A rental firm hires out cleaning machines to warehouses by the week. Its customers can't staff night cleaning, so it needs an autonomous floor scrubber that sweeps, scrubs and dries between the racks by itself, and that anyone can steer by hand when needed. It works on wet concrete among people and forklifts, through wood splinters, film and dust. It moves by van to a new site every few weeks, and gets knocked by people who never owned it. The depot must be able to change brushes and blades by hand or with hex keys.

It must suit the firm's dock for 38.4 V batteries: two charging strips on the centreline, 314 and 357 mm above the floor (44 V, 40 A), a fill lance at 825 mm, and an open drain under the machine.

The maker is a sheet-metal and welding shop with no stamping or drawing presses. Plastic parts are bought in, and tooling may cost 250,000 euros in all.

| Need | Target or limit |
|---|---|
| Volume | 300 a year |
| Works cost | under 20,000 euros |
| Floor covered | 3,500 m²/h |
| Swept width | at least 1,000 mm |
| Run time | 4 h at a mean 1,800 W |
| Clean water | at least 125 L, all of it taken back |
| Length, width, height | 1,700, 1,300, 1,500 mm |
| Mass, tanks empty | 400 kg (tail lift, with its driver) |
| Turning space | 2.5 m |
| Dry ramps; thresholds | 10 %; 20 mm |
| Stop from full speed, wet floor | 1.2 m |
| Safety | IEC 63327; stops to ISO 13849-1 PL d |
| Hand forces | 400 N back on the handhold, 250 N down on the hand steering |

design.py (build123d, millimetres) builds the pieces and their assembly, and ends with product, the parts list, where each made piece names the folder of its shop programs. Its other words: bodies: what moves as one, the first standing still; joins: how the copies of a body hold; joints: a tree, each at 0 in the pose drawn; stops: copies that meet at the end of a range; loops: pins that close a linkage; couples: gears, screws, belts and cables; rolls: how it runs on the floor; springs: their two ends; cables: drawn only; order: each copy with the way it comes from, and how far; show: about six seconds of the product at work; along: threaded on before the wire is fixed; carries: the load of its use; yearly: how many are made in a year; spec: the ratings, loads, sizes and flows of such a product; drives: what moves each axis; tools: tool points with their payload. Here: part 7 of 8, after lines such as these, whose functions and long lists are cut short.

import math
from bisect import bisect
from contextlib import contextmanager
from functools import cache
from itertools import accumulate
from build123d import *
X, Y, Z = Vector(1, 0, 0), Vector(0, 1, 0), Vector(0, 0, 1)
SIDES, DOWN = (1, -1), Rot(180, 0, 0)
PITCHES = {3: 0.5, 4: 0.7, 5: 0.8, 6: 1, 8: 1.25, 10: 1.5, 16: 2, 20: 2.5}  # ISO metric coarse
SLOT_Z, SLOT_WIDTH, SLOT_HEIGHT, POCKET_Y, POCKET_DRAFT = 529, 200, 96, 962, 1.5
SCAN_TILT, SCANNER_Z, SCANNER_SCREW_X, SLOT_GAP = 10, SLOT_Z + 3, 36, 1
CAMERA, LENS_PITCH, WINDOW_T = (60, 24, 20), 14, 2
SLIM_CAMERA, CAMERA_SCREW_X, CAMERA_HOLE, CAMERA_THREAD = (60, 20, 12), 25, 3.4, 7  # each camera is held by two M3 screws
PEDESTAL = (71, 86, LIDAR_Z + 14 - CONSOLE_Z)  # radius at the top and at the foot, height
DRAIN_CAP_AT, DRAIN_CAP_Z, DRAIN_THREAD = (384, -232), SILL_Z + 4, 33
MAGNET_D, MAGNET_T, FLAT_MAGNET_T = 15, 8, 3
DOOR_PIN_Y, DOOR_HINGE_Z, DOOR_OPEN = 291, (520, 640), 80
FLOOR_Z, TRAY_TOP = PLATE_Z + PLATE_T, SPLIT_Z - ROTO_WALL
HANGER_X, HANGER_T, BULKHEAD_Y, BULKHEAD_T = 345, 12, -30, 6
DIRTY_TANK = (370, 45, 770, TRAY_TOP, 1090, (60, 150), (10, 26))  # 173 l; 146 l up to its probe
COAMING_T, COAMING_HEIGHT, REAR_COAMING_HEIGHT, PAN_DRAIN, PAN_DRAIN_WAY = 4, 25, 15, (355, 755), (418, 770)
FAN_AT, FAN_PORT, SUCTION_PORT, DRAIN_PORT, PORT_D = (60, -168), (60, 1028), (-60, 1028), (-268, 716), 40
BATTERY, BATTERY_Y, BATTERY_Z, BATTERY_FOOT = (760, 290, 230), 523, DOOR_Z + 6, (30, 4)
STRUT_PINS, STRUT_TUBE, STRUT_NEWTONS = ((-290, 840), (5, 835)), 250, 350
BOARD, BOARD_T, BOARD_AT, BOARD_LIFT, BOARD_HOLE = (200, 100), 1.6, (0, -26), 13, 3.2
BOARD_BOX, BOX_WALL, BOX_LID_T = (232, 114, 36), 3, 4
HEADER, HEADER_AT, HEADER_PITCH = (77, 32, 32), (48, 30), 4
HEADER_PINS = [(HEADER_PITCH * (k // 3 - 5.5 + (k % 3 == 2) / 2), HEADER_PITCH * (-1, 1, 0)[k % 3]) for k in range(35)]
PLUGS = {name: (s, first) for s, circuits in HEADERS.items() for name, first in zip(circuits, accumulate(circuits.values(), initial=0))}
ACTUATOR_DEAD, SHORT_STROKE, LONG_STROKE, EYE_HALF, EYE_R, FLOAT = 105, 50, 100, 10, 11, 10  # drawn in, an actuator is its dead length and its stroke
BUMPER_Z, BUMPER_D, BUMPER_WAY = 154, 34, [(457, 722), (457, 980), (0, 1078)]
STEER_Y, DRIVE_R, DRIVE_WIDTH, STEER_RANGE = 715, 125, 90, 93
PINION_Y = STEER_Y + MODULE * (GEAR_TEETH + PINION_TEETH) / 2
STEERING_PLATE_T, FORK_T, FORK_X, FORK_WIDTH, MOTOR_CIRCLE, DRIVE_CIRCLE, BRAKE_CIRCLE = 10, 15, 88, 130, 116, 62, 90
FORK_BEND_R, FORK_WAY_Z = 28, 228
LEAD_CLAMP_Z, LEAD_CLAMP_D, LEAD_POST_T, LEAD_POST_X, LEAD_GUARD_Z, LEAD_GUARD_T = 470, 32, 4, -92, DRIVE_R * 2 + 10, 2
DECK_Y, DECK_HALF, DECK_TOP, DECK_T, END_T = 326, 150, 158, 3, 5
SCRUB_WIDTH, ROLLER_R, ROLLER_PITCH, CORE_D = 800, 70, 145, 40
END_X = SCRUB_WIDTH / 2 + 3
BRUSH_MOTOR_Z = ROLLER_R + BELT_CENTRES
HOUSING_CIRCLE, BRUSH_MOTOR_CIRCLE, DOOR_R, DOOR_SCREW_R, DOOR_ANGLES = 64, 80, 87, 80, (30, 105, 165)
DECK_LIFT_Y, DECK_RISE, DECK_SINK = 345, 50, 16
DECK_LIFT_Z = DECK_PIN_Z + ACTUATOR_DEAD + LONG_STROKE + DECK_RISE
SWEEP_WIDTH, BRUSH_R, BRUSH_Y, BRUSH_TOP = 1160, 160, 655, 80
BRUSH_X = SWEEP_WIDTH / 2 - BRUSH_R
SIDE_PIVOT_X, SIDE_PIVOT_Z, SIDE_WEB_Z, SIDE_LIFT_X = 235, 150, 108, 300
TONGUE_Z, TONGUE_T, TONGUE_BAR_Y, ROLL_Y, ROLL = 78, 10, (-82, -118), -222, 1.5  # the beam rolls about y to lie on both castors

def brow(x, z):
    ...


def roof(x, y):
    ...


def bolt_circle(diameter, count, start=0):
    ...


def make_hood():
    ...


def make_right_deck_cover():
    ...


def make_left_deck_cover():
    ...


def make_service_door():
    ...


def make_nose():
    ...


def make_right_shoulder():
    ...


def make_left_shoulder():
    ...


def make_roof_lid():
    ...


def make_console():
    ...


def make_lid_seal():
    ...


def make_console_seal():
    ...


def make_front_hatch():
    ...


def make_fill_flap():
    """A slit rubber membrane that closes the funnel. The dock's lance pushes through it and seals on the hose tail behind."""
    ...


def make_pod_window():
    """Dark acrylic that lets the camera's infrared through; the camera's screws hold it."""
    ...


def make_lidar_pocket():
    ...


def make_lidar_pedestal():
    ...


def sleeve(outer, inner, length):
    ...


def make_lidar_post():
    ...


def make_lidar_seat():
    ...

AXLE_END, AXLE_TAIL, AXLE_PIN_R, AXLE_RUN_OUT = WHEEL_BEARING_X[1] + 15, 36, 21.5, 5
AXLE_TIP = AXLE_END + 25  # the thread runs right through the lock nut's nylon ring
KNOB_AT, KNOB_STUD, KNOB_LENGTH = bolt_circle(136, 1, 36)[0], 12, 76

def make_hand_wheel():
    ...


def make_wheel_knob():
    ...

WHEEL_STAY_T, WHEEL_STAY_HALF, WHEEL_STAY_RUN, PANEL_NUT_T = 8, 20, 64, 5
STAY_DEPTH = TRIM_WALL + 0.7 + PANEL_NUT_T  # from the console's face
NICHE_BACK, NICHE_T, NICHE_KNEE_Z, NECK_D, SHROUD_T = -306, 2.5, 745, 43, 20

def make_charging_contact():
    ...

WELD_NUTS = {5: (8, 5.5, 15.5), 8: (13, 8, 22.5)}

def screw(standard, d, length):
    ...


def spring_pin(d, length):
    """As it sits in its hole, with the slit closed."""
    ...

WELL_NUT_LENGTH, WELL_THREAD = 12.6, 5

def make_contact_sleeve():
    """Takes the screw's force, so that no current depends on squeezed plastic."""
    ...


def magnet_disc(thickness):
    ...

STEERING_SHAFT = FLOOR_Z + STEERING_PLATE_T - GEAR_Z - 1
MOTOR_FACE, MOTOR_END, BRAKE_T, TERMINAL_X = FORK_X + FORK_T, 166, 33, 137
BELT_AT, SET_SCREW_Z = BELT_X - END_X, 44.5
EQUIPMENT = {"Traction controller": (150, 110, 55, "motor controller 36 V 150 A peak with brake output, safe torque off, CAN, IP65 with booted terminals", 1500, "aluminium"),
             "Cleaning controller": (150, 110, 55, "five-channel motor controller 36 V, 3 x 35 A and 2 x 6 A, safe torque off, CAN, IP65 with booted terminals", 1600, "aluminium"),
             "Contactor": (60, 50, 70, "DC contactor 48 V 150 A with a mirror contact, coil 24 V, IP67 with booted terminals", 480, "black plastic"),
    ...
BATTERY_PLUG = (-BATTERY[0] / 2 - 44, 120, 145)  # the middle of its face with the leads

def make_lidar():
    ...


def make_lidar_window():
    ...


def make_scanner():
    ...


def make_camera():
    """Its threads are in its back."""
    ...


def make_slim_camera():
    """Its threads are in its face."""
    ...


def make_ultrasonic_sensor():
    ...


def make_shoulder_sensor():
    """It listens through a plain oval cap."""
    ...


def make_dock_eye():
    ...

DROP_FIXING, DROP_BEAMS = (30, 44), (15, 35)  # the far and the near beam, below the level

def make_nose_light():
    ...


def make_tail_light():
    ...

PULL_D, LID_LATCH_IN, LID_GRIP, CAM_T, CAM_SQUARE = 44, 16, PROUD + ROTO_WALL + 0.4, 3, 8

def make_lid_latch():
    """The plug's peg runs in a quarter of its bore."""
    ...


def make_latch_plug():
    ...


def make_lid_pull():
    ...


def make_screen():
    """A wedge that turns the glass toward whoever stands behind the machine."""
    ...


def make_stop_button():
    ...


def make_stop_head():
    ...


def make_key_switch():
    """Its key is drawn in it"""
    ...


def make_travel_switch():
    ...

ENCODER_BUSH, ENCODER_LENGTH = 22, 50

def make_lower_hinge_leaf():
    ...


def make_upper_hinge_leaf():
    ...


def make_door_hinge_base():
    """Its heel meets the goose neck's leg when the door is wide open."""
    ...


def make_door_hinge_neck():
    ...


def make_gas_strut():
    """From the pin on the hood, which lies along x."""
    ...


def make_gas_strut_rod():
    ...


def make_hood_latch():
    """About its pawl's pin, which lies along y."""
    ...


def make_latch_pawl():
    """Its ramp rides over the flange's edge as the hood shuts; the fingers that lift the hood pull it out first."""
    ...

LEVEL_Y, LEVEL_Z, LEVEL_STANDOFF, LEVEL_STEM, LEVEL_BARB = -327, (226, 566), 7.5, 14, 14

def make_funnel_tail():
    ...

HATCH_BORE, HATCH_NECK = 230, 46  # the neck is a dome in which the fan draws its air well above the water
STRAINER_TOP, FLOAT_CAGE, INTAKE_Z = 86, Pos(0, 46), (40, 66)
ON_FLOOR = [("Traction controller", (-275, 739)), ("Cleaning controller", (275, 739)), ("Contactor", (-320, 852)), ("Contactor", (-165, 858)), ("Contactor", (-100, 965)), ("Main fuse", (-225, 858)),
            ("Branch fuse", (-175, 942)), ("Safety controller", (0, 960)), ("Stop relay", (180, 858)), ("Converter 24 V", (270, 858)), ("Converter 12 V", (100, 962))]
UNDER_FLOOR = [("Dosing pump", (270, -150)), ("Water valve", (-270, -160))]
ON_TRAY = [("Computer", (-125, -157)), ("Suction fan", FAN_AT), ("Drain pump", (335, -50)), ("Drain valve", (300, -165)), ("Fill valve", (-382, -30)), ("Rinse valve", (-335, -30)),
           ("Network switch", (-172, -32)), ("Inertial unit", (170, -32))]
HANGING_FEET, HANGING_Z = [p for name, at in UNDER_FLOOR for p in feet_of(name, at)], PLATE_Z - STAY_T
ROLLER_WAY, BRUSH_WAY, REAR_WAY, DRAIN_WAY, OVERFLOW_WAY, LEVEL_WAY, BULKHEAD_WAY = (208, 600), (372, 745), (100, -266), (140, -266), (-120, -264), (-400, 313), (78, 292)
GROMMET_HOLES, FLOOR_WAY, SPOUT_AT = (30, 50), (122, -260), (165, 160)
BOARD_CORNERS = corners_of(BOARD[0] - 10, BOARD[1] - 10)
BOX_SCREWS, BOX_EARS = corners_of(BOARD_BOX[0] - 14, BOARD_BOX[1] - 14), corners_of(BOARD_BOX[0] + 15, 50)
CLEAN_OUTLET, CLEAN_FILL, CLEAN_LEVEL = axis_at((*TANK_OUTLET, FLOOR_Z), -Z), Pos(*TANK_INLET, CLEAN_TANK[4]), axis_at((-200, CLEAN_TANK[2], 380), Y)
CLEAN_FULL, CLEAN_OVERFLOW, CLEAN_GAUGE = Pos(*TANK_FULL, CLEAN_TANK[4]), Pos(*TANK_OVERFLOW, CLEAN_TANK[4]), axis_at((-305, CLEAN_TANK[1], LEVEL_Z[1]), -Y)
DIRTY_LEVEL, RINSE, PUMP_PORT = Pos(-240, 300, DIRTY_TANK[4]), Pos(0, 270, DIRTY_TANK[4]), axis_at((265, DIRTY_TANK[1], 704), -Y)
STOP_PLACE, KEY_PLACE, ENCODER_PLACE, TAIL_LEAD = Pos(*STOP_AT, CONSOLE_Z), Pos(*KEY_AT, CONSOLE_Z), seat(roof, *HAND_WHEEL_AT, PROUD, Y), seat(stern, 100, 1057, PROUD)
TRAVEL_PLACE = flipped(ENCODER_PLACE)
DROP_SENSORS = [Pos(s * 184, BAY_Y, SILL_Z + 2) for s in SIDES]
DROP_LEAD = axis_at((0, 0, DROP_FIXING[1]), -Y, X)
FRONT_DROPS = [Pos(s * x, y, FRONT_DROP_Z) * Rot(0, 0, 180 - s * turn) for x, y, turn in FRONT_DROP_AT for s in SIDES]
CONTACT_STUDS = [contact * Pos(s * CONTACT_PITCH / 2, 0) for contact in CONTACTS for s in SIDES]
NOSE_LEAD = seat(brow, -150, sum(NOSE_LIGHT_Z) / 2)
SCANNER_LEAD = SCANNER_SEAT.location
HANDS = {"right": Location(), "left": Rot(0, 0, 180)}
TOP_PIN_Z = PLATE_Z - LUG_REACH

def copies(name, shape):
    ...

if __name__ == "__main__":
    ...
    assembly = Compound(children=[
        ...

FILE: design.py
        *copies("Hood", make_hood()),  # Hood
        *copies("Lid latch", make_lid_latch()),  # Lid latch
        *copies("Latch plug", make_latch_plug()),  # Latch plug
        *copies("Right shoulder", make_right_shoulder()),  # Right shoulder
        *copies("Pod window", make_pod_window()),  # Pod window
        *copies("Depth camera", make_camera()),  # Depth camera
        *copies("Slim camera", make_slim_camera()),  # Slim camera
        *copies("Shoulder sensor", make_shoulder_sensor()),  # Shoulder sensor
        *copies("Left shoulder", make_left_shoulder()),  # Left shoulder
        *copies("Front hatch", make_front_hatch()),  # Front hatch
        *copies("Funnel tail", make_funnel_tail()),  # Funnel tail
        *copies("Fill flap", make_fill_flap()),  # Fill flap
        *copies("Cover screw", screw("ISO7380", 4, 16)),  # Cover screw
        *copies("Roof lid", make_roof_lid()),  # Roof lid
        *copies("Lid pull", make_lid_pull()),  # Lid pull
        *copies("Lower hinge leaf", make_lower_hinge_leaf()),  # Lower hinge leaf
        *copies("Upper hinge leaf", make_upper_hinge_leaf()),  # Upper hinge leaf
        *copies("Door hinge base", make_door_hinge_base()),  # Door hinge base
        *copies("Door hinge neck", make_door_hinge_neck()),  # Door hinge neck
        *copies("Gas strut", make_gas_strut()),  # Gas strut
        *copies("Gas strut rod", make_gas_strut_rod()),  # Gas strut rod
        *copies("Hood latch", make_hood_latch()),  # Hood latch
        *copies("Latch pawl", make_latch_pawl()),  # Latch pawl
        *copies("Lid seal", make_lid_seal()),  # Lid seal
        *copies("Console seal", make_console_seal()),  # Console seal
        *copies("Pedestal seal", sleeve(2 * PEDESTAL[1] - 3, 2 * PEDESTAL[1] - 22, 9)),  # Pedestal seal
        *copies("Wheel seal", sleeve(44, 21.6, 3)),  # Wheel seal
        *copies("Console", make_console()),  # Console
        *copies("Screen", make_screen()),  # Screen
        *copies("Tail light", make_tail_light()),  # Tail light
        *copies("Stop button", make_stop_button()),  # Stop button
        *copies("Stop button head", make_stop_head()),  # Stop button head
        *copies("Key switch", make_key_switch()),  # Key switch
        *copies("Travel switch", make_travel_switch()),  # Travel switch
        *copies("Hand wheel", make_hand_wheel()),  # Hand wheel
        *copies("Wheel knob", make_wheel_knob()),  # Wheel knob
        *copies("Lidar post", make_lidar_post()),  # Lidar post
        *copies("Lidar seat", make_lidar_seat()),  # Lidar seat
        *copies("Lidar pin", spring_pin(4, 16)),  # Lidar pin
        *copies("Lidar", make_lidar()),  # Lidar
        *copies("Lidar window", make_lidar_window()),  # Lidar window
        *copies("Screw M6x20", screw("ISO4762", 6, 20)),  # Screw M6x20
        *copies("Button screw M5x20", screw("ISO7380", 5, 20)),  # Button screw M5x20
        *copies("Button screw M5x25", screw("ISO7380", 5, 25)),  # Button screw M5x25
        *copies("Lidar pedestal", make_lidar_pedestal()),  # Lidar pedestal
        *copies("Button screw M4x12", screw("ISO7380", 4, 12)),  # Button screw M4x12
        *copies("Right deck cover", make_right_deck_cover()),  # Right deck cover
        *copies("Magnet", magnet_disc(MAGNET_T)),  # Magnet
        *copies("Left deck cover", make_left_deck_cover()),  # Left deck cover
        *copies("Service door", make_service_door()),  # Service door
        *copies("Nose", make_nose()),  # Nose
        *copies("Nose light", make_nose_light()),  # Nose light
        *copies("Lidar pocket", make_lidar_pocket()),  # Lidar pocket
        *copies("Scanner", make_scanner()),  # Scanner
        *copies("Screw M4x10", screw("ISO4762", 4, 10)),  # Screw M4x10
        *copies("Button screw M3x8", screw("ISO7380", 3, 8)),  # Button screw M3x8
        *copies("Button screw M3x10", screw("ISO7380", 3, 10)),  # Button screw M3x10
        *copies("Dock eye", make_dock_eye()),  # Dock eye
        *copies("Ultrasonic sensor", make_ultrasonic_sensor()),  # Ultrasonic sensor
        *copies("Charging contact", make_charging_contact()),  # Charging contact
        *copies("Contact sleeve", make_contact_sleeve()),  # Contact sleeve
    ])

# ---------------------------------------------------------------- the product
MILD, STAINLESS, ALUMINIUM = "mild steel S235", "stainless steel 304", "aluminium 6061-T6"
WHITE, DARK, BLACK = "#f1f1f1 plastic", "#525355 plastic", "#222325 paint"
RING = "sealed crossed roller ring, 80 bore, 165 across, 22 high, both rings counterbored for M5, from opposite sides"
SERVO = "integrated servo 36 V 200 W with planetary gearbox 40:1, absolute encoder and CAN driver with safe torque off, IP65"
WHEEL_DRIVE = "wheel drive motor 36 V 1000 W, 3000 rpm, with sealed planetary gearbox 25:1"
REAR_WHEEL = "wheel 290 x 80, grey polyurethane on a ribbed aluminium centre"
ACTUATOR = "electric linear actuator 24 V, 1000 N, 10 mm/s, stroke {}, self-locking to 2500 N at rest, with end switches and potentiometer"
ROLLER_MOTOR = "permanent-magnet motor 36 V 650 W, 2250 rpm, IP55"
SIDE_MOTOR = "planetary gear motor 64 mm, 36 V 80 W, 100 rpm, 6 N m, with shaft seal"
CASTOR = "wheel 80 x 28, grey rubber, 50 kg, with two sealed ball bearings on its axle sleeve, bore 8"
END_ROLLER = "guard roller 90 x 22 on its sleeve"
LIDAR = "3D lidar, 16 beams, 12 V 8 W, Ethernet"
SONAR = "twin ultrasonic sensor 12 V, RS-485, self-adhesive"
STOP = "low emergency stop with a 40 mm mushroom for a 22 mm hole, twist release, two NC contacts 6 A"
HINGE = "hinge 72 wide with a 6 mm pin and one cranked, concealed leaf, stainless, painted"
DOOR_HINGE = f"concealed weld-on goose-neck hinge with a foot for bonding, stopped at {DOOR_OPEN} degrees"
LID_LATCH = "flush quarter-turn cam latch M22 with a coin slot, detents and a 10 mm grip"
STRUT = f"gas spring 8/19, {STRUT_NEWTONS} N, 476 long, stroke 200, with 10 mm eyes and a damped end stop"
LATCH = "weld-on slam latch with a sprung pawl, 1000 N"
SEAL_TAPE = "self-adhesive closed-cell EPDM foam tape 16 x 0.9, {} m"
ENCODER = "steer-by-wire input unit 12 V, CAN, with friction brake and a 15 mm shaft in two ball bearings, for 1500 N and 50 N m"


def male(d, start, end, at=(0, 0), pitch=None):
    return {"male": True, "d": d, "pitch": pitch or PITCHES[d], "from": [*at, start], "to": [*at, end]}


def female(*sizes, **more):
    return male(*sizes, **more) | {"male": False}


def made(name, material, finish, **more):
    return {name: {"folder": name.lower().replace(" ", "_"), "material": material, "finish": finish, **more}}


def bought(name, what, grams=None, finish=None, material=None, **more):
    return {name: {key: value for key, value in dict(bought=what, grams=grams, finish=finish, material=material, **more).items() if value}}


PIECES = {
    **made("Chassis plate", MILD, BLACK),
    **made("Bay liner", MILD, BLACK),
    **made("Drain bracket", MILD, BLACK),
    **made("Guard bracket", MILD, BLACK),
    **made("Steering plate", MILD, BLACK),
    **made("Frame rail", MILD, BLACK),
    **made("Cross member", MILD, BLACK),
    **made("Outrigger", MILD, BLACK),
    **made("Bulkhead", MILD, BLACK),
    **made("Axle hanger", MILD, BLACK),
    **made("Link lug", MILD, BLACK),
    **made("Lug", MILD, BLACK),
    **made("Side lug", MILD, BLACK),
    **made("Hitch plate", MILD, BLACK),
    **made("Hitch lug", MILD, BLACK),
    **made("Actuator bridge", MILD, BLACK),
    **made("Tank stop", MILD, BLACK),
    **made("Nose bracket", MILD, BLACK),
    **made("Cover bracket", MILD, BLACK),
    **made("Door bracket", MILD, BLACK),
    **made("Door post", MILD, BLACK),
    **made("Short bracket", MILD, BLACK),
    **made("Hood bracket", MILD, BLACK),
    **made("Sensor bracket", MILD, BLACK),
    **made("Bumper stay", MILD, BLACK),
    **made("Bumper", MILD, BLACK),
    **made("Bumper rail", MILD, BLACK),
    **made("Upper tray", MILD, BLACK),
    **made("Scanner bracket", MILD, BLACK),
    **made("Front coaming", MILD, BLACK),
    **made("Rear coaming", MILD, BLACK),
    **made("Side coaming", MILD, BLACK),
    **made("Tank runner", MILD, BLACK),
    **made("Strut post", MILD, BLACK),
    **made("Hinge web", MILD, BLACK),
    **made("Hinge pad", MILD, BLACK),
    **made("Mast leg", MILD, BLACK),
    **made("Hoop", MILD, BLACK),
    **made("Cowl stay", MILD, BLACK),
    **made("Hood rail", MILD, BLACK),
    **made("Mast shelf", MILD, BLACK),
    **made("Drive fork", MILD, BLACK),
    **made("Cable post", MILD, BLACK),
    **made("Cable guard", MILD, BLACK),
    **made("Lift link", MILD, BLACK),
    **made("Torsion tube", MILD, BLACK),
    **made("Pillar", MILD, BLACK),
    **made("Tray beam", MILD, BLACK),
    **made("Loom post", MILD, BLACK),
    **made("Wheel stay", MILD, BLACK),
    **made("Boss", MILD, BLACK),
    **made("Battery stand", MILD, BLACK),
    **made("Battery rail", MILD, BLACK),
    **made("Battery hook", MILD, BLACK),
    **made("Side arm", MILD, "light grey paint"),
    **made("Side arm cheek", MILD, "light grey paint"),
    **made("Squeegee arm", MILD, "light grey paint"),
    **made("Squeegee arm cheek", MILD, "light grey paint"),
    **made("Swing sleeve", MILD, "light grey paint"),
    **made("Squeegee tongue", MILD, "light grey paint"),
    **made("Slotted lug", MILD, "light grey paint"),
    **made("Bearing spacer", MILD, "zinc steel"),
    **made("Steering gear", "steel C45", "blackened steel"),
    **made("Steering pinion", "steel C45", "blackened steel"),
    **made("Stub axle", "steel C45", "zinc steel", threads=[male(20, HANGER_X - AXLE_RUN_OUT, HANGER_X - AXLE_TAIL), male(16, AXLE_END, AXLE_TIP)]),
    **made("Deck housing", STAINLESS, BLACK),
    **made("Deck end", STAINLESS, BLACK),
    **made("Deck tower", STAINLESS, BLACK),
    **made("Spring seat", STAINLESS, BLACK),
    **made("Spray bar", STAINLESS, BLACK),
    **made("Belt guard", STAINLESS, BLACK),
    **made("Tray rail", STAINLESS, BLACK),
    **made("Catch tab", STAINLESS, BLACK),
    **made("Tray hanger", STAINLESS, BLACK),
    **made("Debris chute", STAINLESS, BLACK),
    **made("Debris sill", STAINLESS, BLACK),
    **made("Debris tray", "stainless steel 430", "stainless steel"),
    **made("Skirt carrier", STAINLESS, "stainless steel"),
    **made("Skirt strap", STAINLESS, "stainless steel"),
    **made("Flap strap", STAINLESS, "stainless steel"),
    **made("Level scale", STAINLESS, "stainless steel"),
    **made("Latch cam", STAINLESS, "stainless steel"),
    **made("Drive hub", STAINLESS, "stainless steel"),
    **made("Idler hub", STAINLESS, "stainless steel"),
    **made("Swing pin", STAINLESS, "stainless steel"),
    **made("Beam top", STAINLESS, "stainless steel"),
    **made("Beam rear wall", STAINLESS, "stainless steel"),
    **made("Beam front wall", STAINLESS, "stainless steel"),
    **made("Rear strap", STAINLESS, "stainless steel"),
    **made("Front strap", STAINLESS, "stainless steel"),
    **made("Squeegee carrier", STAINLESS, "stainless steel"),
    **made("Roll lug", STAINLESS, "stainless steel"),
    **made("Right beam hanger", STAINLESS, "stainless steel"),
    **made("Left beam hanger", STAINLESS, "stainless steel"),
    **made("Castor fork", STAINLESS, "stainless steel"),
    **made("Castor cheek", STAINLESS, "stainless steel"),
    **made("Castor block", STAINLESS, "stainless steel"),
    **made("Grab handle", STAINLESS, "stainless steel"),
    **made("Idler door", STAINLESS, "stainless steel"),
    **made("Latch strap", STAINLESS, "stainless steel"),
    **made("Channel ceiling", STAINLESS, "stainless steel"),
    **made("Suction riser", STAINLESS, "stainless steel"),
    **made("Swing stop", MILD, "light grey paint"),
    **made("Tongue hanger", STAINLESS, "stainless steel"),
    **made("Deck lug", STAINLESS, BLACK),
    **made("Centring spring", STAINLESS, "stainless steel"),
    **made("Deck spring", STAINLESS, "stainless steel"),
    **made("Roller housing", ALUMINIUM, "aluminium"),
    **made("Spring saddle", ALUMINIUM, "aluminium"),
    **made("Brush hub", ALUMINIUM, "aluminium"),
    **made("Lidar post", ALUMINIUM, "aluminium"),
    **made("Lidar seat", ALUMINIUM, "aluminium"),
    **made("Hand wheel", ALUMINIUM, "aluminium"),
    **made("Wheel knob", ALUMINIUM, "aluminium", threads=[male(8, -2, -KNOB_STUD)]),
    **made("Charging contact", "brass C260", "brass"),
    **made("Lower body", "HDPE", DARK),
    **made("Hood", "HDPE", WHITE),
    **made("Rear cowl", "HDPE", WHITE),
    **made("Clean tank", "HDPE", "#8a8f94 plastic"),
    **made("Dirty tank", "HDPE", "#8a8f94 plastic"),
    **made("Right deck cover", "ABS", DARK),
    **made("Left deck cover", "ABS", DARK),
    **made("Service door", "ABS", DARK),
    **made("Nose", "ABS", "#3c3d3f plastic"),
    **made("Right shoulder", "ABS", WHITE),
    **made("Left shoulder", "ABS", WHITE),
    **made("Roof lid", "ABS", WHITE),
    **made("Console", "ABS", WHITE),
    **made("Front hatch", "ABS", WHITE),
    **made("Lidar pedestal", "ABS", WHITE),
    **made("Filler pocket", "ABS", "#a8a8a8 plastic"),
    **made("Lidar pocket", "ABS", "#38393b plastic"),
    **made("Filler shroud", "ABS", "#38393b plastic"),
    **made("Suction guard", "ABS", "#38393b plastic"),
    **made("Suction nozzle", "ABS", "#38393b plastic"),
    **made("Pod window", "acrylic", "#101012 plastic"),
    **made("Skirt", "rubber NR", "#414243 rubber"),
    **made("Rear flap", "rubber NR", "#414243 rubber"),
    **made("Rear blade", "rubber NR", "#414243 rubber"),
    **made("Front blade", "rubber NR", "#414243 rubber"),
    **made("Nozzle gasket", "rubber EPDM", "black rubber"),
    **made("Fill flap", "rubber EPDM", "#e8e8e8 rubber"),
    **made("Control board", "FR4", "green"),
    **bought("Screw M3x6", "ISO4762 M3x6"),
    **bought("Screw M4x10", "ISO4762 M4x10"),
    **bought("Button screw M3x8", "ISO7380 M3x8"),
    **bought("Button screw M3x10", "ISO7380 M3x10"),
    **bought("Screw M5x8", "ISO4762 M5x8"),
    **bought("Screw M5x10", "ISO4762 M5x10"),
    **bought("Screw M5x12", "ISO4762 M5x12"),
    **bought("Screw M5x16", "ISO4762 M5x16"),
    **bought("Screw M5x25", "ISO4762 M5x25"),
    **bought("Screw M5x40", "ISO4762 M5x40"),
    **bought("Screw M5x45", "ISO4762 M5x45"),
    **bought("Screw M6x12", "ISO4762 M6x12"),
    **bought("Screw M6x20", "ISO4762 M6x20"),
    **bought("Screw M6x25", "ISO4762 M6x25"),
    **bought("Screw M8x16", "ISO4762 M8x16"),
    **bought("Screw M8x20", "ISO4762 M8x20"),
    **bought("Screw M8x25", "ISO4762 M8x25"),
    **bought("Screw M10x25", "ISO4762 M10x25"),
    **bought("Button screw M4x12", "ISO7380 M4x12"),
    **bought("Button screw M4x16", "ISO7380 M4x16"),
    **bought("Button screw M5x10", "ISO7380 M5x10"),
    **bought("Button screw M5x16", "ISO7380 M5x16"),
    **bought("Button screw M5x20", "ISO7380 M5x20"),
    **bought("Button screw M5x25", "ISO7380 M5x25"),
    **bought("Bolt M8x40", "ISO4017 M8x40"),
    **bought("Bolt M8x55", "ISO4017 M8x55"),
    **bought("Tapping screw 25", "TAPPING 4.2x25"),
    **bought("Stud M5x16", "ROD M5x16"),
    **bought("Stud M8x60", "ROD M8x60", finish="stainless steel"),
    **bought("Weld nut M5", "flanged weld nut M5, stainless", 2.8, "stainless steel", STAINLESS, threads=[female(5, 0, WELD_NUTS[5][1])]),
    **bought("Weld nut M8", "flanged weld nut M8, steel", 9, BLACK, MILD, threads=[female(8, 0, WELD_NUTS[8][1])]),
    **bought("Cover screw", "ISO7380 M4x16", finish="white paint"),
    **bought("Set screw M5x8", "ISO4026 M5x8"),
    **bought("Set screw M5x16", "ISO4026 M5x16"),
    **bought("Set screw M6x8", "ISO4026 M6x8"),
    **bought("Nut M8", "ISO7040 M8"),
    **bought("Thin nut M8", "ISO4035 M8", finish="stainless steel"),
    **bought("Setting nut M8", "ISO4032 M8", finish="stainless steel"),
    **bought("Wing nut M8", "DIN315 M8", finish="stainless steel"),
    **bought("Nut M16", "ISO7040 M16"),
    **bought("Nut M20", "ISO7040 M20"),
    **bought("Washer M8", "ISO7089 M8"),
    **bought("Washer M16", "ISO7089 M16"),
    **bought("Washer M20", "heavy washer DIN 7349, 21 x 44 x 8, 200 HV", 74, "zinc steel", "steel"),
    **bought("Core pin", "slotted spring pin ISO 8752 6 x 55, stainless", 7.9, "stainless steel", STAINLESS),
    **bought("Axle pin", "slotted spring pin ISO 8752 6 x 20, stainless", 2.9, "stainless steel", STAINLESS),
    **bought("Pulley pin", "slotted spring pin ISO 8752 5 x 28, stainless", 2.8, "stainless steel", STAINLESS),
    **bought("Lidar pin", "slotted spring pin ISO 8752 4 x 16, stainless", 1.0, "stainless steel", STAINLESS),
    **bought("Wheel bearing inner", "BEARING 6205"),
    **bought("Wheel bearing outer", "BEARING 6205"),
    **bought("Roller bearing inner", "BEARING 6202"),
    **bought("Roller bearing outer", "BEARING 6202"),
    **bought("Roller seal", "rotary shaft seal 20 x 35 x 7, type AS, nbr", 10, "black rubber", "rubber NBR"),
    **bought("Roller spring", "multi-turn wave spring 40 x 46, stainless, free length 10, 40 N at 5", 5, "stainless steel", STAINLESS),
    **bought("Magnet", "MAGNET 15x8"),
    **bought("Flat magnet", "MAGNET 15x3"),
    **bought("Lid latch", LID_LATCH, 22, "#f1f1f1 paint", "zinc", threads=[male(22, 0, -LID_GRIP, pitch=1.5)]),
    **bought("Latch plug", LID_LATCH, 12, "#f1f1f1 paint", "zinc", threads=[female(5, 0.2 - LID_GRIP - CAM_T, -3)]),
    **bought("Wing screw M8x16", "wing screw M8 x 16, DIN 316, stainless", 20, "stainless steel", STAINLESS, threads=[male(8, 0, -16)]),
    **bought("Thumb screw M5x10", "knurled thumb screw M5 x 10, DIN 653, stainless", 11, "stainless steel", STAINLESS, threads=[male(5, 0, -10)]),
    **bought("Thumb screw M5x16", "knurled thumb screw M5 x 16, DIN 653, stainless", 12, "stainless steel", STAINLESS, threads=[male(5, 0, -16)]),
    **bought("Pivot screw", "zinc flake shoulder screw, shoulder 10 x 10, thread M8", 26, "zinc steel", "steel", threads=[male(8, -10, -23)]),
    **bought("Actuator screw", "zinc flake shoulder screw, shoulder 10 x 20, thread M8", 31, "zinc steel", "steel", threads=[male(8, -20, -33)]),
    **bought("Fork screw", "zinc flake shoulder screw, shoulder 10 x 30, thread M8", 36, "zinc steel", "steel", threads=[male(8, -30, -43)]),
    **bought("Saddle screw", "zinc flake shoulder screw, shoulder 10 x 55, thread M8", 52, "zinc steel", "steel", threads=[male(8, -55, -68)]),
    **bought("Pivot bush", "flanged polymer bush 10 x 12 x 7", 1, "black plastic", "acetal"),
    **bought("Swing bush", "flanged polymer bush 20 x 23 x 16.5", 3, "black plastic", "acetal"),
    **bought("Panel nut", "panel nut M22 x 1.5, nickel-plated brass", 9, "chrome", "brass", threads=[female(22, 0, 5, pitch=1.5)]),
    **bought("Skirt standoff", "hexagon standoff M5 x 45, male and female, stainless", 19, "stainless steel", STAINLESS, threads=[male(5, 0, -END_T), female(5, 45, 33)]),
    **bought("Box lid", "gasketed lid 232 x 114, IP66, with sealing windows for two 35-way headers", 230, "aluminium", "aluminium"),
    **bought("Board box", "die-cast box 232 x 114 x 36, IP66, with ears and board bosses", 480, "aluminium", "aluminium",
             threads=[*(female(4, BOARD_BOX[2], BOARD_BOX[2] - 10, at) for at in BOX_SCREWS), *(female(3, BOARD_LIFT, BOARD_LIFT - 8, at) for at in BOARD_CORNERS)]),
    **bought("Spring post", "spring anchor post M6 x 45, stainless", 26, "stainless steel", STAINLESS, threads=[male(6, 0, 1 - TONGUE_T)]),
    **bought("Pinion washer", "shaft end washer 5.3 x 20 x 2", 4, "zinc steel", "steel"),
    **bought("Steering ring outer", RING, 1600, "steel", "steel"),
    **bought("Steering ring inner", RING, 1000, "steel", "steel"),
    **bought("Steering servo", SERVO, 2700, BLACK, "steel"),
    **bought("Steering shaft", SERVO, 150, "steel", "steel", threads=[female(5, 0.3 - STEERING_SHAFT, 13 - STEERING_SHAFT)]),
    **bought("Traction motor", WHEEL_DRIVE, 12500, BLACK, "steel", threads=[*(female(8, MOTOR_FACE, MOTOR_FACE + 14, at) for at in bolt_circle(MOTOR_CIRCLE, 6)), *(female(5, MOTOR_END, MOTOR_END - 10, at) for at in bolt_circle(BRAKE_CIRCLE, 3))]),
    **bought("Traction output", WHEEL_DRIVE, 900, "steel", "steel", threads=[female(8, 8, 19, at) for at in bolt_circle(DRIVE_CIRCLE, 5)]),
    **bought("Traction brake", "spring-applied brake 24 V 20 W, 8 N m, with hand release and a two-channel safety encoder", 1600, BLACK, "steel"),
    **bought("Drive wheel", "drive wheel 250 x 90, polyurethane tread on a steel centre", 7500, "#2c2c2d rubber", "TPU"),
    **bought("Wheel centre", REAR_WHEEL, 3200, "#c9c9c9 paint", "aluminium"),
    **bought("Rear tyre", REAR_WHEEL, 2400, "#9a9a9a rubber", "TPU"),
    **bought("Wheel cap", "hub cap 60", 25, "#c9c9c9 plastic", "PP"),
    **bought("Actuator", ACTUATOR.format(SHORT_STROKE), 850, "dark grey paint", "aluminium"),
    **bought("Actuator rod", ACTUATOR.format(SHORT_STROKE), 150, "stainless steel", STAINLESS),
    **bought("Deck actuator", ACTUATOR.format(LONG_STROKE), 920, "dark grey paint", "aluminium"),
    **bought("Deck actuator rod", ACTUATOR.format(LONG_STROKE), 220, "stainless steel", STAINLESS),
    **bought("Roller motor", ROLLER_MOTOR, 6500, BLACK, "steel", threads=[female(6, 0, -12, at) for at in bolt_circle(BRUSH_MOTOR_CIRCLE, 4, 45)]),

    **bought("Roller motor shaft", ROLLER_MOTOR, 70, "steel", "steel"),
    **bought("Motor pulley", "timing pulley HTD 5M, 20 teeth, 15 mm belt, bore 12", 45, "aluminium", "aluminium", threads=[{"male": False, "d": 5, "pitch": 0.8, "from": [13, 0, SET_SCREW_Z], "to": [6, 0, SET_SCREW_Z]}]),
    **bought("Roller pulley", "timing pulley HTD 5M, 60 teeth, 15 mm belt, bore 15", 330, "aluminium", "aluminium"),
    **bought("Roller belt", "timing belt HTD 5M, 15 wide, endless, 500 long", 30, "black rubber", "rubber"),
    **bought("Roller brush", "roller brush 140 x 800, nylon bristles on a PP core", 3000, "#26282c plastic", "PA6"),
    **bought("Side motor", SIDE_MOTOR, 2100, BLACK, "steel", threads=[female(5, 0, 10, at) for at in bolt_circle(50, 4, 45)]),
    **bought("Side motor shaft", SIDE_MOTOR, 60, "steel", "steel"),
    **bought("Side brush", "side brush 320, nylon bristles on a PP plate", 550, "#333436 plastic", "PA6"),
    **bought("Castor wheel", CASTOR, 140, "#77787a rubber", "rubber"),
    **bought("Castor sleeve", CASTOR, 45, "stainless steel", STAINLESS),
    **bought("End roller", END_ROLLER, 130, "#858688 rubber", "TPU"),
    **bought("End roller sleeve", END_ROLLER, 30, "stainless steel", STAINLESS),
    **bought("Strap latch", "toggle latch 96 x 24 with its catch plate, stainless, for welding on", 70, "stainless steel", STAINLESS),
    **bought("Channel seal", "self-adhesive block of closed-cell EPDM foam 43 x 26 x 20", 3, "black rubber", "foam"),
    **bought("Battery", "LiFePO4 battery 38.4 V 280 Ah in a steel case, with handle, 175 A plug, charger socket, enable input, fuse, protection board and thermistors", 87000, "#27415e paint", "steel"),
    **bought("Lidar", LIDAR, 780, "aluminium", "aluminium", threads=[female(6, 0, 10)]),
    **bought("Lidar window", LIDAR, 50, "#22371a plastic", "PC"),
    **bought("Scanner", "safety laser scanner 24 V 4 W, PL d, 3 m, with switched fields, two OSSD outputs and Ethernet", 450, "#1c1c1e plastic", "PC", threads=[female(4, 0, 10, (s * SCANNER_SCREW_X, 0)) for s in SIDES]),
    **bought("Depth camera", "depth camera 5 V 2 W, USB 3", 45, "#101012 plastic", "aluminium", threads=[female(3, -CAMERA[2], CAMERA_THREAD - CAMERA[2], (s * CAMERA_SCREW_X, 0)) for s in SIDES]),
    **bought("Slim camera", "slim depth camera 5 V 2 W, USB 3", 30, "#101012 plastic", "aluminium", threads=[female(3, 0, -CAMERA_THREAD, (s * CAMERA_SCREW_X, 0)) for s in SIDES]),
    **bought("Ultrasonic sensor", SONAR, 25, "#4a4b4d plastic", "ABS"),
    **bought("Shoulder sensor", "ultrasonic sensor 12 V, RS-485, under an oval cap 62 x 34, self-adhesive", 25, WHITE, "ABS"),
    **bought("Dock eye", "infrared docking receiver 12 V, RS-485", 30, "black plastic", "ABS"),
    **bought("Drop sensor", "two-beam time-of-flight drop sensor 24 V 1 W, PL d, two OSSD pairs that cascade, off without an echo, in a wedge housing", 140, "#3a3b3d plastic", "ABS",
             threads=[female(5, 0, 0) | {end: [s * DROP_FIXING[0], y, DROP_FIXING[1]] for end, y in (("from", 0), ("to", -9))} for s in SIDES]),
    **bought("Nose light", "flexible LED strip 24 V 10 W in opal silicone, self-adhesive", 90, "#fafafa plastic", "silicone"),
    **bought("Tail light", "flexible LED strip 24 V 4 W in opal silicone, self-adhesive", 25, "#ffffff plastic", "silicone"),
    **bought("Safety edge", "pressure-sensitive safety bumper 34 x 65, skinned foam for a 34 mm tube, two channels, switches within 5 mm, 40 mm of overtravel under 250 N", 1100, "#3a3b3d rubber", "foam"),
    **bought("Screen", "touch screen 250 x 176 in a wedge housing, 12 V 6 W", 620, "#0c0c0e plastic", "glass"),
    **bought("Stop button", STOP, 42, "black plastic", "PA6", threads=[male(22, 0, -14, pitch=1.5)]),
    **bought("Stop button head", STOP, 14, "#c0202a plastic", "PA6"),
    **bought("Key switch", "key switch 22 mm, off, manual, automatic and sprung reset, three contacts 5 A", 55, "chrome", "zinc", threads=[male(22, 0, -14, pitch=1.5)]),
    **bought("Travel switch", "hold-to-run push button 22 mm, two channels, 24 V 2 A", 35, "#c9c9c9 plastic", "PA6", threads=[male(22, 0, -14, pitch=1.5)]),
    **bought("Wheel encoder", ENCODER, 260, BLACK, "aluminium", threads=[male(22, 0, ENCODER_BUSH, pitch=1.5)]),
    **bought("Encoder shaft", ENCODER, 105, "steel", "steel"),
    **bought("Lid pull", "round flush pull for a 44 mm hole", 9, WHITE, "ABS"),
    **bought("Lower hinge leaf", HINGE, 95, BLACK, STAINLESS),
    **bought("Upper hinge leaf", HINGE, 85, BLACK, STAINLESS),
    **bought("Door hinge base", DOOR_HINGE, 32, BLACK, "steel"),
    **bought("Door hinge neck", DOOR_HINGE, 85, BLACK, "steel"),
    **bought("Gas strut", STRUT, 190, BLACK, "steel"),
    **bought("Gas strut rod", STRUT, 130, "chrome", "steel"),
    **bought("Hood latch", LATCH, 70, BLACK, "steel"),
    **bought("Latch pawl", LATCH, 90, BLACK, "steel"),
    **bought("Lid seal", SEAL_TAPE.format(2), 5, "#e8e8e8 rubber", "foam"),
    **bought("Console seal", SEAL_TAPE.format(1.9), 5, "#e8e8e8 rubber", "foam"),
    **bought("Pedestal seal", "self-adhesive ring of closed-cell EPDM foam 169 x 150 x 9", 6, "black rubber", "foam"),
    **bought("Wheel seal", "EPDM washer 44 x 22 x 3", 4, "#e8e8e8 rubber", "rubber EPDM"),
    **bought("Drain hose", "drain hose 46 x 38 with elbow, cuff and cap", 620, "#1e1e20 rubber", "rubber EPDM"),
    **bought("Hose cuff", "push-on rubber elbow cuff 38 x 46, 50 degrees, of the suction hose", 50, "#333436 rubber", "rubber EPDM"),
    **bought("Hose clip", "spring clip for 46 mm hose, stainless", 20, "stainless steel", STAINLESS, flexible=True),
    **bought("Filler neck", "bulkhead filler neck M42 with a 45 degree pipe of 36", 55, "black plastic", "PP", threads=[male(NECK_D - 1, -NICHE_T, 20, pitch=1.5)]),
    **bought("Neck nut", "lock nut M42 x 1.5", 5, "black plastic", "PP", threads=[female(NECK_D - 1, 0, 5, pitch=1.5)]),
    **bought("Filler cap", "screw cap 70 with seal, for an M42 neck", 45, "black plastic", "PP", threads=[female(NECK_D - 1, 0, 10, pitch=1.5)]),
    **bought("Filler elbow", "push-fit elbow with a 40 mm socket and a 36 mm spigot", 55, "#9b9c9e plastic", "HDPE"),
    **bought("Level gauge", "level gauge tube 14 x 340 between two end blocks with M8 stems and their hose tails", 60, "#c4c8cc plastic", "PVC", threads=[male(8, 0, 0) | {"from": [0, LEVEL_STANDOFF, z - LEVEL_Z[0]], "to": [0, LEVEL_STANDOFF + LEVEL_STEM, z - LEVEL_Z[0]]} for z in LEVEL_Z]),
    **bought("Grommet", "open rubber grommet for a 30 mm hole", 3, "black rubber", "rubber EPDM"),
    **bought("Bore liner", "flanged polymer cable bush 36 x 42 x 27", 14, "black plastic", "PA6"),
    **bought("Cable clamp", "split strain-relief grommet for a 32 mm hole, two 7 mm and two 5 mm cables", 18, "black rubber", "rubber EPDM"),
    **bought("Large grommet", "open rubber grommet for a 50 mm hole", 5, "black rubber", "rubber EPDM"),
    **bought("Cover pad", "self-adhesive EPDM washer 14 x 5.5 x 0.8", 0.2, "black rubber", "rubber EPDM"),
    **bought("Handle sleeve", "steel spacer sleeve 6.4 x 9 x 9.5", 2.3, "zinc steel", "steel"),
    **bought("Hinge sleeve", "steel spacer sleeve 5.3 x 9 x 15", 4.9, "zinc steel", "steel"),
    **bought("Foot pad", "EPDM washer 18 x 9 x 2", 0.5, "#e8e8e8 rubber", "rubber EPDM"),
    **bought("Backing pad", "EPDM washer 32 x 9 x 2", 1.8, "black rubber", "rubber EPDM"),
    **bought("Backing washer", "body washer 32 x 6.4 x 3", 18, "zinc steel", "steel"),
    **bought("Large washer M5", "large washer M5, 15 x 5.3 x 1, ISO 7093", 1.2, "zinc steel", "steel"),
    **bought("Large washer M6", "large washer M6, 18 x 6.4 x 1.6, ISO 7093, stainless", 2.8, "stainless steel", STAINLESS),
    **bought("Well nut", "rubber well nut M4 for an 8 mm hole, with a brass nut", 1.2, "black rubber", "rubber EPDM", threads=[female(4, WELL_THREAD - WELL_NUT_LENGTH, -WELL_NUT_LENGTH)]),
    **bought("Contact sleeve", "flanged brass sleeve 5.3 x 8 x 6.25", 2.3, "brass", "brass"),
    **bought("Hatch ring", "spin-weld hatch neck, 230 clear, 46 high", 430, "black plastic", "HDPE", threads=[female(HATCH_BORE, HATCH_NECK, HATCH_NECK - 16, pitch=4)]),
    **bought("Hatch lid", "screw lid 230 with O-ring", 560, "black plastic", "PP", threads=[male(HATCH_BORE, 0, -14, pitch=4)]),
    **bought("Funnel tail", "solvent-weld hose tail 12 mm, ABS", 2, WHITE, "ABS"),
    **bought("Water fitting", "spin-weld hose tail for a 13 mm hose", 10, "black plastic", "HDPE"),
    **bought("Gauge tail", "spin-weld hose tail for a 6 mm hose", 3, "black plastic", "HDPE"),
    **bought("Overflow fitting", "spin-weld hose tail for a 19 mm hose", 14, "black plastic", "HDPE"),
    **bought("Drain fitting", "spin-weld hose tail for a 25 mm hose", 18, "black plastic", "HDPE"),
    **bought("Tank seal", "push-in tank seal for a 36 mm pipe in a 44 mm hole", 10, "black rubber", "rubber EPDM"),
    **bought("Pipe seal", "lip seal for a 36 mm pipe in a 40 mm socket", 6, "black rubber", "rubber EPDM"),
    **bought("Tank pad", "self-adhesive block of firm closed-cell EPDM foam 50 x 30 x 11", 5, "black rubber", "foam"),
    **bought("Port fitting", "spin-weld tank port 38 mm with a barbed spigot", 35, "black plastic", "HDPE"),
    **bought("Pump port", "spin-weld hose tail for a 13 mm hose, with a spigot of 36", 12, "black plastic", "HDPE"),
    **bought("Pipe port", "spin-weld tank port 38 mm with a pipe of 390 and a barbed spigot", 110, "black plastic", "HDPE"),
    **bought("Bumper plug", "ribbed tube plug for tube 34 x 2", 5, "black plastic", "LDPE"),
    **bought("Rail plug", "ribbed tube plug for square tube 25 x 2", 4, "black plastic", "LDPE"),
    **bought("Drain spout", "weld-in elbow with a 12 mm hose tail, stainless", 45, "stainless steel", STAINLESS),
    **bought("Drain elbow", "weld-in elbow G1 with a 25 mm hose tail, stainless", 260, "stainless steel", STAINLESS, threads=[male(DRAIN_THREAD, -COAMING_T, -COAMING_T - 16, pitch=2.309)]),
    **bought("Drain cap", "fluted screw cap G1 with seal", 22, "black plastic", "PP", threads=[female(DRAIN_THREAD, 0, -14, pitch=2.309)]),
    **bought("Pan drain", "weld-in hose tail for a 19 mm hose, stainless", 45, "stainless steel", STAINLESS),
    **bought("Spray cap", "weld-on cap for tube 16 x 2, stainless", 7, "stainless steel", STAINLESS),
    **bought("Spray inlet", "weld-on hose tail 10 mm for tube 16 x 2, stainless", 18, "stainless steel", STAINLESS),
    **bought("Level sensor", "level switch 12 V, open collector, in a spin-weld boss", 30, "black plastic", "HDPE"),
    **bought("Level probe", "level switch 12 V, open collector, 72 long, in a spin-weld boss", 40, "black plastic", "HDPE"),
    **bought("Rinse nozzle", "rotary tank rinsing nozzle in a spin-weld boss", 20, "black plastic", "HDPE"),
    **bought("Float valve", "float shut-off with a raised intake, snap-on 36 mm", 150, "grey plastic", "PP"),
    **bought("Demister", "washable demister sleeve 66 x 50 x 34, open-cell foam", 3, "black rubber", "foam"),
    **bought("Strainer basket", "strainer basket 80 x 216 with riser, snap-on 36 mm", 100, "grey plastic", "PP", threads=[female(77, STRAINER_TOP, STRAINER_TOP - 9, pitch=3)]),
    **bought("Strainer lid", "screw lid for the strainer basket 80", 20, "grey plastic", "PP", threads=[male(77, 0, -8, pitch=3)]),
    **bought("Drain siphon", "siphon elbow, snap-on 36 mm", 20, "grey plastic", "PP"),
    **bought("Pump siphon", "push-on rubber elbow for a 16 mm spigot", 12, "black rubber", "rubber EPDM"),
    **{name: {"bought": what, "grams": grams, "finish": finish} for name, (*_, what, grams, finish) in EQUIPMENT.items()},
}

# ---------------------------------------------------------------- cables and hoses
CABLES = []
RED, BLUE, GREY = "red rubber", "blue rubber", "grey rubber"
TANK_HOSE, DOCK_HOSE, SPRAY_HOSE = 17, 16, 13  # outside of the water hoses, whose walls are 2 thick: on tails of 14, 12 and 10


def cable(d, *way, finish="black rubber"):
    """A cable along straights between corners. A body's name says what the corners after it belong to."""
    body, corners = "chassis", []
    for item in way:
        if isinstance(item, str):
            body = item
        else:
            corners.append((body, Vector(item)))
    legs = [b - a for (_, a), (_, b) in zip(corners, corners[1:])]
    wanted = [0, *(4.5 * d * math.tan(math.radians(a.get_angle(b) / 2)) for a, b in zip(legs, legs[1:])), 0]
    room = [min(1, 0.98 * leg.length / (a + b + 1)) for leg, a, b in zip(legs, wanted, wanted[1:])]
    backs = [want * min(room[max(k - 1, 0):k + 1]) for k, want in enumerate(wanted)]
    through = []
    for k, ahead in enumerate(leg.normalized() for leg in legs):
        for (body, corner), reach in ((corners[k], backs[k]), (corners[k + 1], -backs[k + 1])):
            through.append([body, [round(v, 1) for v in corner + ahead * reach], [round(v, 3) for v in ahead]])
    CABLES.append({"d": d, "finish": finish, "through": through})


def terminal(name, dx, dy, level, copy=0):
    """From a point on top of a box straight to a level."""
    for boxes, base, up in ((ON_FLOOR, FLOOR_Z, 1), (ON_TRAY, TRAY_TOP, 1), (UNDER_FLOOR, HANGING_Z, -1)):
        if spots := [at for box, at in boxes if box == name]:
            return [(spots[copy][0] + dx, spots[copy][1] + dy, z) for z in (base + up * EQUIPMENT[name][2], level)]


def socket(name, level, pin=0):
    """From a circuit's place in the plug on a header of the control board straight to a level."""
    s, first = PLUGS[name]
    x, y = HEADER_PINS[first + pin]
    return [(BOARD_AT[0] + s * HEADER_AT[0] + x, BOARD_AT[1] + HEADER_AT[1] + y, z) for z in (TRAY_TOP + BOARD_LIFT + BOARD_T + HEADER[2], level)]


def battery_lead(dz):
    """From the battery's plug forward, past the pillar."""
    x, y, z = BATTERY_PLUG
    return [(x, at, BATTERY_Z + z + dz) for at in (BATTERY_Y + y, 775)]


def behind(place, stem, reach, dx=0):
    """From the back of a fitting further inward."""
    return [(place * Pos(dx, 0, -depth)).position for depth in (stem, stem + reach)]


def hole(at, *levels, s=1, dx=0, dy=0):
    return [(s * at[0] + dx, at[1] + dy, z) for z in levels]


def lane(k):
    return 778 + 13 * k


def trunk(s, k, start=None):
    """Lane k of the loom on one side: from behind the dirty tank along its side, and down into the nose to a level."""
    along = [(s * 178, 28, lane(k)), (s * 392, 28, lane(k)), (s * 392, 715, lane(k))]
    return along + (hole((375 - 14 * k, 805), lane(k), start, s=s) if start else [])


def link(d, first, second, *via, **look):
    cable(d, *first, *via, *second[::-1], **look)


def from_the_hood(d, x, way, onward, **look):
    """A lead runs down beside a mast leg, and loops at the hinge; from there it rises free to the chassis, and keeps its length as the hood opens."""
    loop = [(x, -150, 985), (x, -300, 835), (x, -342, 684 + d), (x, -342 + 7 * d, 684 + d)]
    cable(d, "hood", *way, *loop, "chassis", (x, 7 * d - 294, 790 + 9 * d), *onward, **look)


def under_the_roof(x, depth):
    """From the front hatch back along the hood's inner face."""
    return [*(Vector(brow(x, z)) - Y * 1.3 * depth for z in (960, 1060)), *(Vector(roof(x, y)) - Z * depth for y in (740, 600, 400, 200))]


def wire_power():
    plus, minus = battery_lead(16), battery_lead(-22)
    link(11, plus, terminal("Main fuse", 0, -22, plus[0][2]), finish=RED)
    link(11, minus, terminal("Traction controller", 62, 35, minus[0][2]))
    link(11, terminal("Main fuse", 8, 22, 460), terminal("Contactor", -8, 14, 460), finish=RED)
    link(11, terminal("Contactor", -8, -12, 485), terminal("Contactor", 10, -12, 485, 1), finish=RED)
    link(11, terminal("Contactor", 10, 14, 460, 1), terminal("Traction controller", -55, 5, 460), finish=RED)
    link(11, terminal("Traction controller", 35, -46, 490), terminal("Cleaning controller", -15, -46, 490), finish=RED)
    link(11, terminal("Traction controller", 20, -46, 505), terminal("Cleaning controller", 0, -46, 505))
    link(5, terminal("Traction controller", 5, -46, 520), terminal("Cleaning controller", 15, -46, 520))
    link(5, terminal("Contactor", -15, 14, 435, 1), terminal("Branch fuse", -10, 0, 435), finish=RED)
    link(7, terminal("Main fuse", 13, 0, 425), terminal("Converter 24 V", -35, 20, 425), (-60, 900, 425), finish=RED)
    link(7, terminal("Traction controller", 45, 48, 415), terminal("Converter 24 V", -35, -20, 415), (-150, 885, 415), (100, 885, 415))
    link(6, terminal("Converter 24 V", -15, 25, 402), terminal("Converter 12 V", 20, 0, 402))
    link(7, behind(CONTACT_STUDS[0], 11.3, 25), terminal("Contactor", 15, 0, 445, 2), (CONTACT_STUDS[0].position.X, 1012, 445), finish=RED)
    link(7, behind(CONTACT_STUDS[3], 11.3, 24), terminal("Traction controller", 25, 48, 470), (CONTACT_STUDS[3].position.X, 1014, 425), (30, 915, 470), (-150, 890, 470))
    link(7, terminal("Contactor", -15, 0, 440, 2), terminal("Main fuse", -10, 28, 440), finish=RED)
    link(9, terminal("Converter 24 V", 25, -15, 440), terminal("Stop relay", 5, -14, 440))
    link(9, socket("supply", lane(0), 2), terminal("Stop relay", 5, 14, 450), *trunk(1, 0, 520))
    link(7, terminal("Computer", 65, 45, lane(1)), terminal("Converter 12 V", 0, 0, 440), (-20, -20, lane(1)), *trunk(1, 1, 520))


def wire_stop_circuit():
    channel = lambda k, level: terminal("Safety controller", 8 * k, -20, level)
    link(5, terminal("Converter 24 V", 0, 25, 432), channel(5, 432))
    link(5, channel(4, 424), terminal("Stop relay", -12, 0, 424))
    link(5, channel(-5, 440), terminal("Contactor", 18, 0, 440))
    link(5, channel(-4, 428), terminal("Contactor", 24, 0, 428, 1))
    link(5, channel(-3, 455), terminal("Traction controller", 0, 48, 455))
    link(4, channel(2, 452), terminal("Cleaning controller", -40, 45, 452), (150, 900, 452))
    link(4, channel(1, 458), [(15, y, 522) for y in (PINION_Y - 40, 765)], (70, 890, 458), (70, 765, 522))
    from_the_hood(5, -186, [*behind(STOP_PLACE, 44, 38), (-186, -72, 1121), (-186, -72, 1060)], [*trunk(-1, 1, 540), *channel(-1, 465)[::-1]])
    from_the_hood(4, -177, behind(TRAVEL_PLACE, 36, 50), [*trunk(-1, 4, 560), *channel(0, 475)[::-1]])
    from_the_hood(5, 186, [*behind(KEY_PLACE, 36, 107), (186, -70, 1060)], [*trunk(1, 6, 560), *channel(3, 465)[::-1]])
    # The drop sensors switch in two cascades, one for each way of travel.
    rear, (right, left, right_corner, left_corner) = ([behind(sensor * DROP_LEAD, 0, reach) for sensor in sensors] for sensors, reach in ((DROP_SENSORS, 40), (FRONT_DROPS, 20)))
    _, y, z = right[1]
    link(4, terminal("Safety controller", 40, 15, 412), right, (138, 1028, 412), (138, 1028, z), (138, y, z))
    link(4, right, left)
    for s, middle, corner in ((1, right, right_corner), (-1, left, left_corner)):
        link(4, middle, corner, (s * 125, y, 252), (s * 170, 895, 252), (s * 290, 880, 252))
    forward = [*terminal("Safety controller", 40, 0, 460), (150, 930, 460), *trunk(1, 7, 560)[::-1], (100, -45, lane(7)), (10, -60, 742)]
    link(4, down_the_rear(forward, 6, -7)[:-1], rear[0], (120, -267, 310), (135, -245, 224))
    link(4, *rear, (100, -200, 224), (-100, -200, 224))
    link(4, battery_lead(-3), terminal("Safety controller", -44, -8, 450), (-380, 900, 450))
    link(4, behind(SCANNER_LEAD, 0, 52, 4), terminal("Safety controller", 4, -8, 440), (4, POCKET_Y - 52, 440))
    edge = [(-BUMPER_WAY[0][0] + 15, y, BUMPER_Z) for y in (BUMPER_WAY[0][1], 706)] + [(-430, 706, 190), (-385, 735, 200)]
    link(4, edge, channel(-2, 447), *hole(BRUSH_WAY, 240, 447, s=-1, dy=8), (-360, 905, 447))


def wire_drives():
    def to_the_wheel(d, dy, first, *last):
        crossing = LEAD_GUARD_Z + LEAD_GUARD_T + 4.5
        cable(d, *first, (0, STEER_Y + dy, first[-1][2]), (0, STEER_Y + dy, LEAD_CLAMP_Z - 30), "steering",
              *((x, STEER_Y + dy, z) for x, z in ((0, crossing), (DRIVE_WIDTH / 2 + 16, crossing), (FORK_X - 12, FORK_WAY_Z), *last)))

    for s in SIDES:
        to_the_wheel(7, 3.6 * s, terminal("Traction controller", 62, -24 + 5 * s, 515), (TERMINAL_X - 17, FORK_WAY_Z), (TERMINAL_X + 4, DRIVE_R + 76))
    for dy, first in ((-10, terminal("Traction controller", 50, -34, 505)), (10, [*terminal("Safety controller", -32, -8, 460), (-40, 890, 460), (-60, 800, 505)])):
        to_the_wheel(5, dy, first, (MOTOR_END + 14, FORK_WAY_Z), (MOTOR_END + 14, DRIVE_R + 50))
    servo = lambda x, y: [(x, PINION_Y - 40, 522), (x, y, 522)]
    link(9, terminal("Traction controller", 0, 20, 522), servo(5, 750))
    link(5, terminal("Branch fuse", 10, 0, 522), servo(-7, 772), (-75, 772, 522), finish=RED)
    for s, y in zip(SIDES, (DECK_Y - ROLLER_PITCH / 2, DECK_Y + ROLLER_PITCH / 2)):
        end, (x, z) = (s * (END_X - 190), y, BRUSH_MOTOR_Z - 18), (ROLLER_WAY[0] + 2, 378) if s > 0 else (240, 370)
        way_out = [(x, dict(ON_FLOOR)["Cleaning controller"][1] - EQUIPMENT["Cleaning controller"][1] / 2, z)] + ([] if s > 0 else [(x, 620, z)])
        cable(9, *way_out, *hole(ROLLER_WAY, z, 235, s=s, dx=2 * s), (s * 200, 545, 235), "deck", (s * 160, y + 70, end[2]), (s * 160, y, end[2]), end)
    for s, hand in zip(SIDES, HANDS):
        over = [] if s > 0 else [(150, 705, 545), (-300, 705, 545)]
        cable(6, *terminal("Cleaning controller", 25 * s, 20, 430 if s > 0 else 545), *over, *hole(BRUSH_WAY, 430 if s > 0 else 545, 262, s=s, dx=6 * s), hand + " brush arm", (s * BRUSH_X, 745, 215), (s * BRUSH_X, BRUSH_Y + 30, 215))
        k, head = 2 if s > 0 else 0, (s * (SIDE_LIFT_X + 20), BRUSH_Y + 40, TOP_PIN_Z - 34)
        cable(5, *socket(hand + " brush lift", lane(k)), *trunk(s, k, 620), *hole(BRUSH_WAY, 570, 285, s=s, dx=-6 * s), (s * 355, head[1], head[2]), hand + " brush lift case", head)
    link(9, [(FAN_AT[0] + 50, FAN_AT[1], z) for z in (TRAY_TOP + EQUIPMENT["Suction fan"][2] - 18, lane(3) + 60)], terminal("Cleaning controller", 0, 40, 460), (170, -40, lane(3) + 60), (170, 28, lane(3)), *trunk(1, 3, 560)[1:], (275, 770, 500))


def down_the_rear(first, dx, dy):
    """From the board through the tray, behind the clean tank and through the chassis plate."""
    level = first[-1][2]
    return [*first, (-16, -90, level), (-16, -250, level), *hole(REAR_WAY, level, 520, dx=dx, dy=dy), *hole(FLOOR_WAY, 380, 296, dx=dx - 8, dy=dy)]


def wire_board():
    lift_motor = (40, DECK_LIFT_Y, DECK_LIFT_Z - 118)
    cable(5, *down_the_rear(socket("deck lift", 748), 8, 0), (120, -215, 296), (70, -150, 300), (70, 250, 300), (40, 300, 280), (40, DECK_LIFT_Y, 280), "deck lift case", lift_motor)
    cable(5, *down_the_rear(socket("squeegee lift", 754), 0, 7), (105, -215, 290), (30, -200, 288), (30, -160, 283), "squeegee lift case", (30, -116.7, 274))
    link(5, down_the_rear(socket("dosing pump", 760), 0, -7)[:-1], terminal("Dosing pump", 0, 24, 222), (114, -267, 232), (215, -200, 222))
    link(5, down_the_rear(socket("water valve", 766), -8, 0)[:-1], terminal("Water valve", 25, -15, 212), (106, -260, 252), (104, -190, 252), (85, -140, 252), (85, -58, 252), (-130, -58, 250), (-215, -70, 212))
    link(5, socket("drain pump", 764), terminal("Drain pump", 0, -30, 764), (80, -86, 764), (240, -95, 764))
    link(5, socket("drain valve", 770), terminal("Drain valve", 0, 0, 770), (80, -80, 770), (240, -100, 770))
    link(4, socket("clean full", 756), behind(CLEAN_FULL * DOWN, 12, 75), (80, -82, 756), (240, -92, 756))
    link(5, socket("fill valve", 775), terminal("Fill valve", -10, -4, 775), (-150, -98, 775), (-260, -98, 775))
    link(5, socket("rinse valve", 768), terminal("Rinse valve", 10, -4, 768), (-150, -92, 768), (-260, -92, 768))
    link(5, socket("charging contactor", lane(2)), terminal("Contactor", 0, -15, 480, 2), *trunk(-1, 2, 560))
    link(6, socket("drives", lane(3)), terminal("Traction controller", -25, 45, 480), *trunk(-1, 3, 560))
    link(4, socket("lights", lane(4)), behind(NOSE_LEAD, 0, 60), *trunk(1, 4, 640), (-60, 930, 640))
    from_the_hood(4, 159, behind(TAIL_LEAD, 0, 70), [(159, -60, 860), *socket("lights", 860, 1)[::-1]])
    from_the_hood(4, 177, behind(ENCODER_PLACE, STAY_DEPTH + WHEEL_STAY_T + ENCODER_LENGTH, 40), [(177, -60, 866), *socket("hand wheel", 866)[::-1]])
    link(4, socket("dirty level", 895), behind(DIRTY_LEVEL * DOWN, 12, 25), (-180, 28, 895), (-180, 28, DIRTY_TANK[4] + 37))
    link(4, socket("clean low", lane(5)), behind(CLEAN_LEVEL * DOWN, 12, 25), (-178, 28, lane(5)), (-404, 28, lane(5)), (-404, 250, lane(5)), *hole(LEVEL_WAY, 760, 600), (-380, 352, 560), (-380, 352, 380))
    link(5, socket("computer", 772), terminal("Computer", 45, 45, 772))
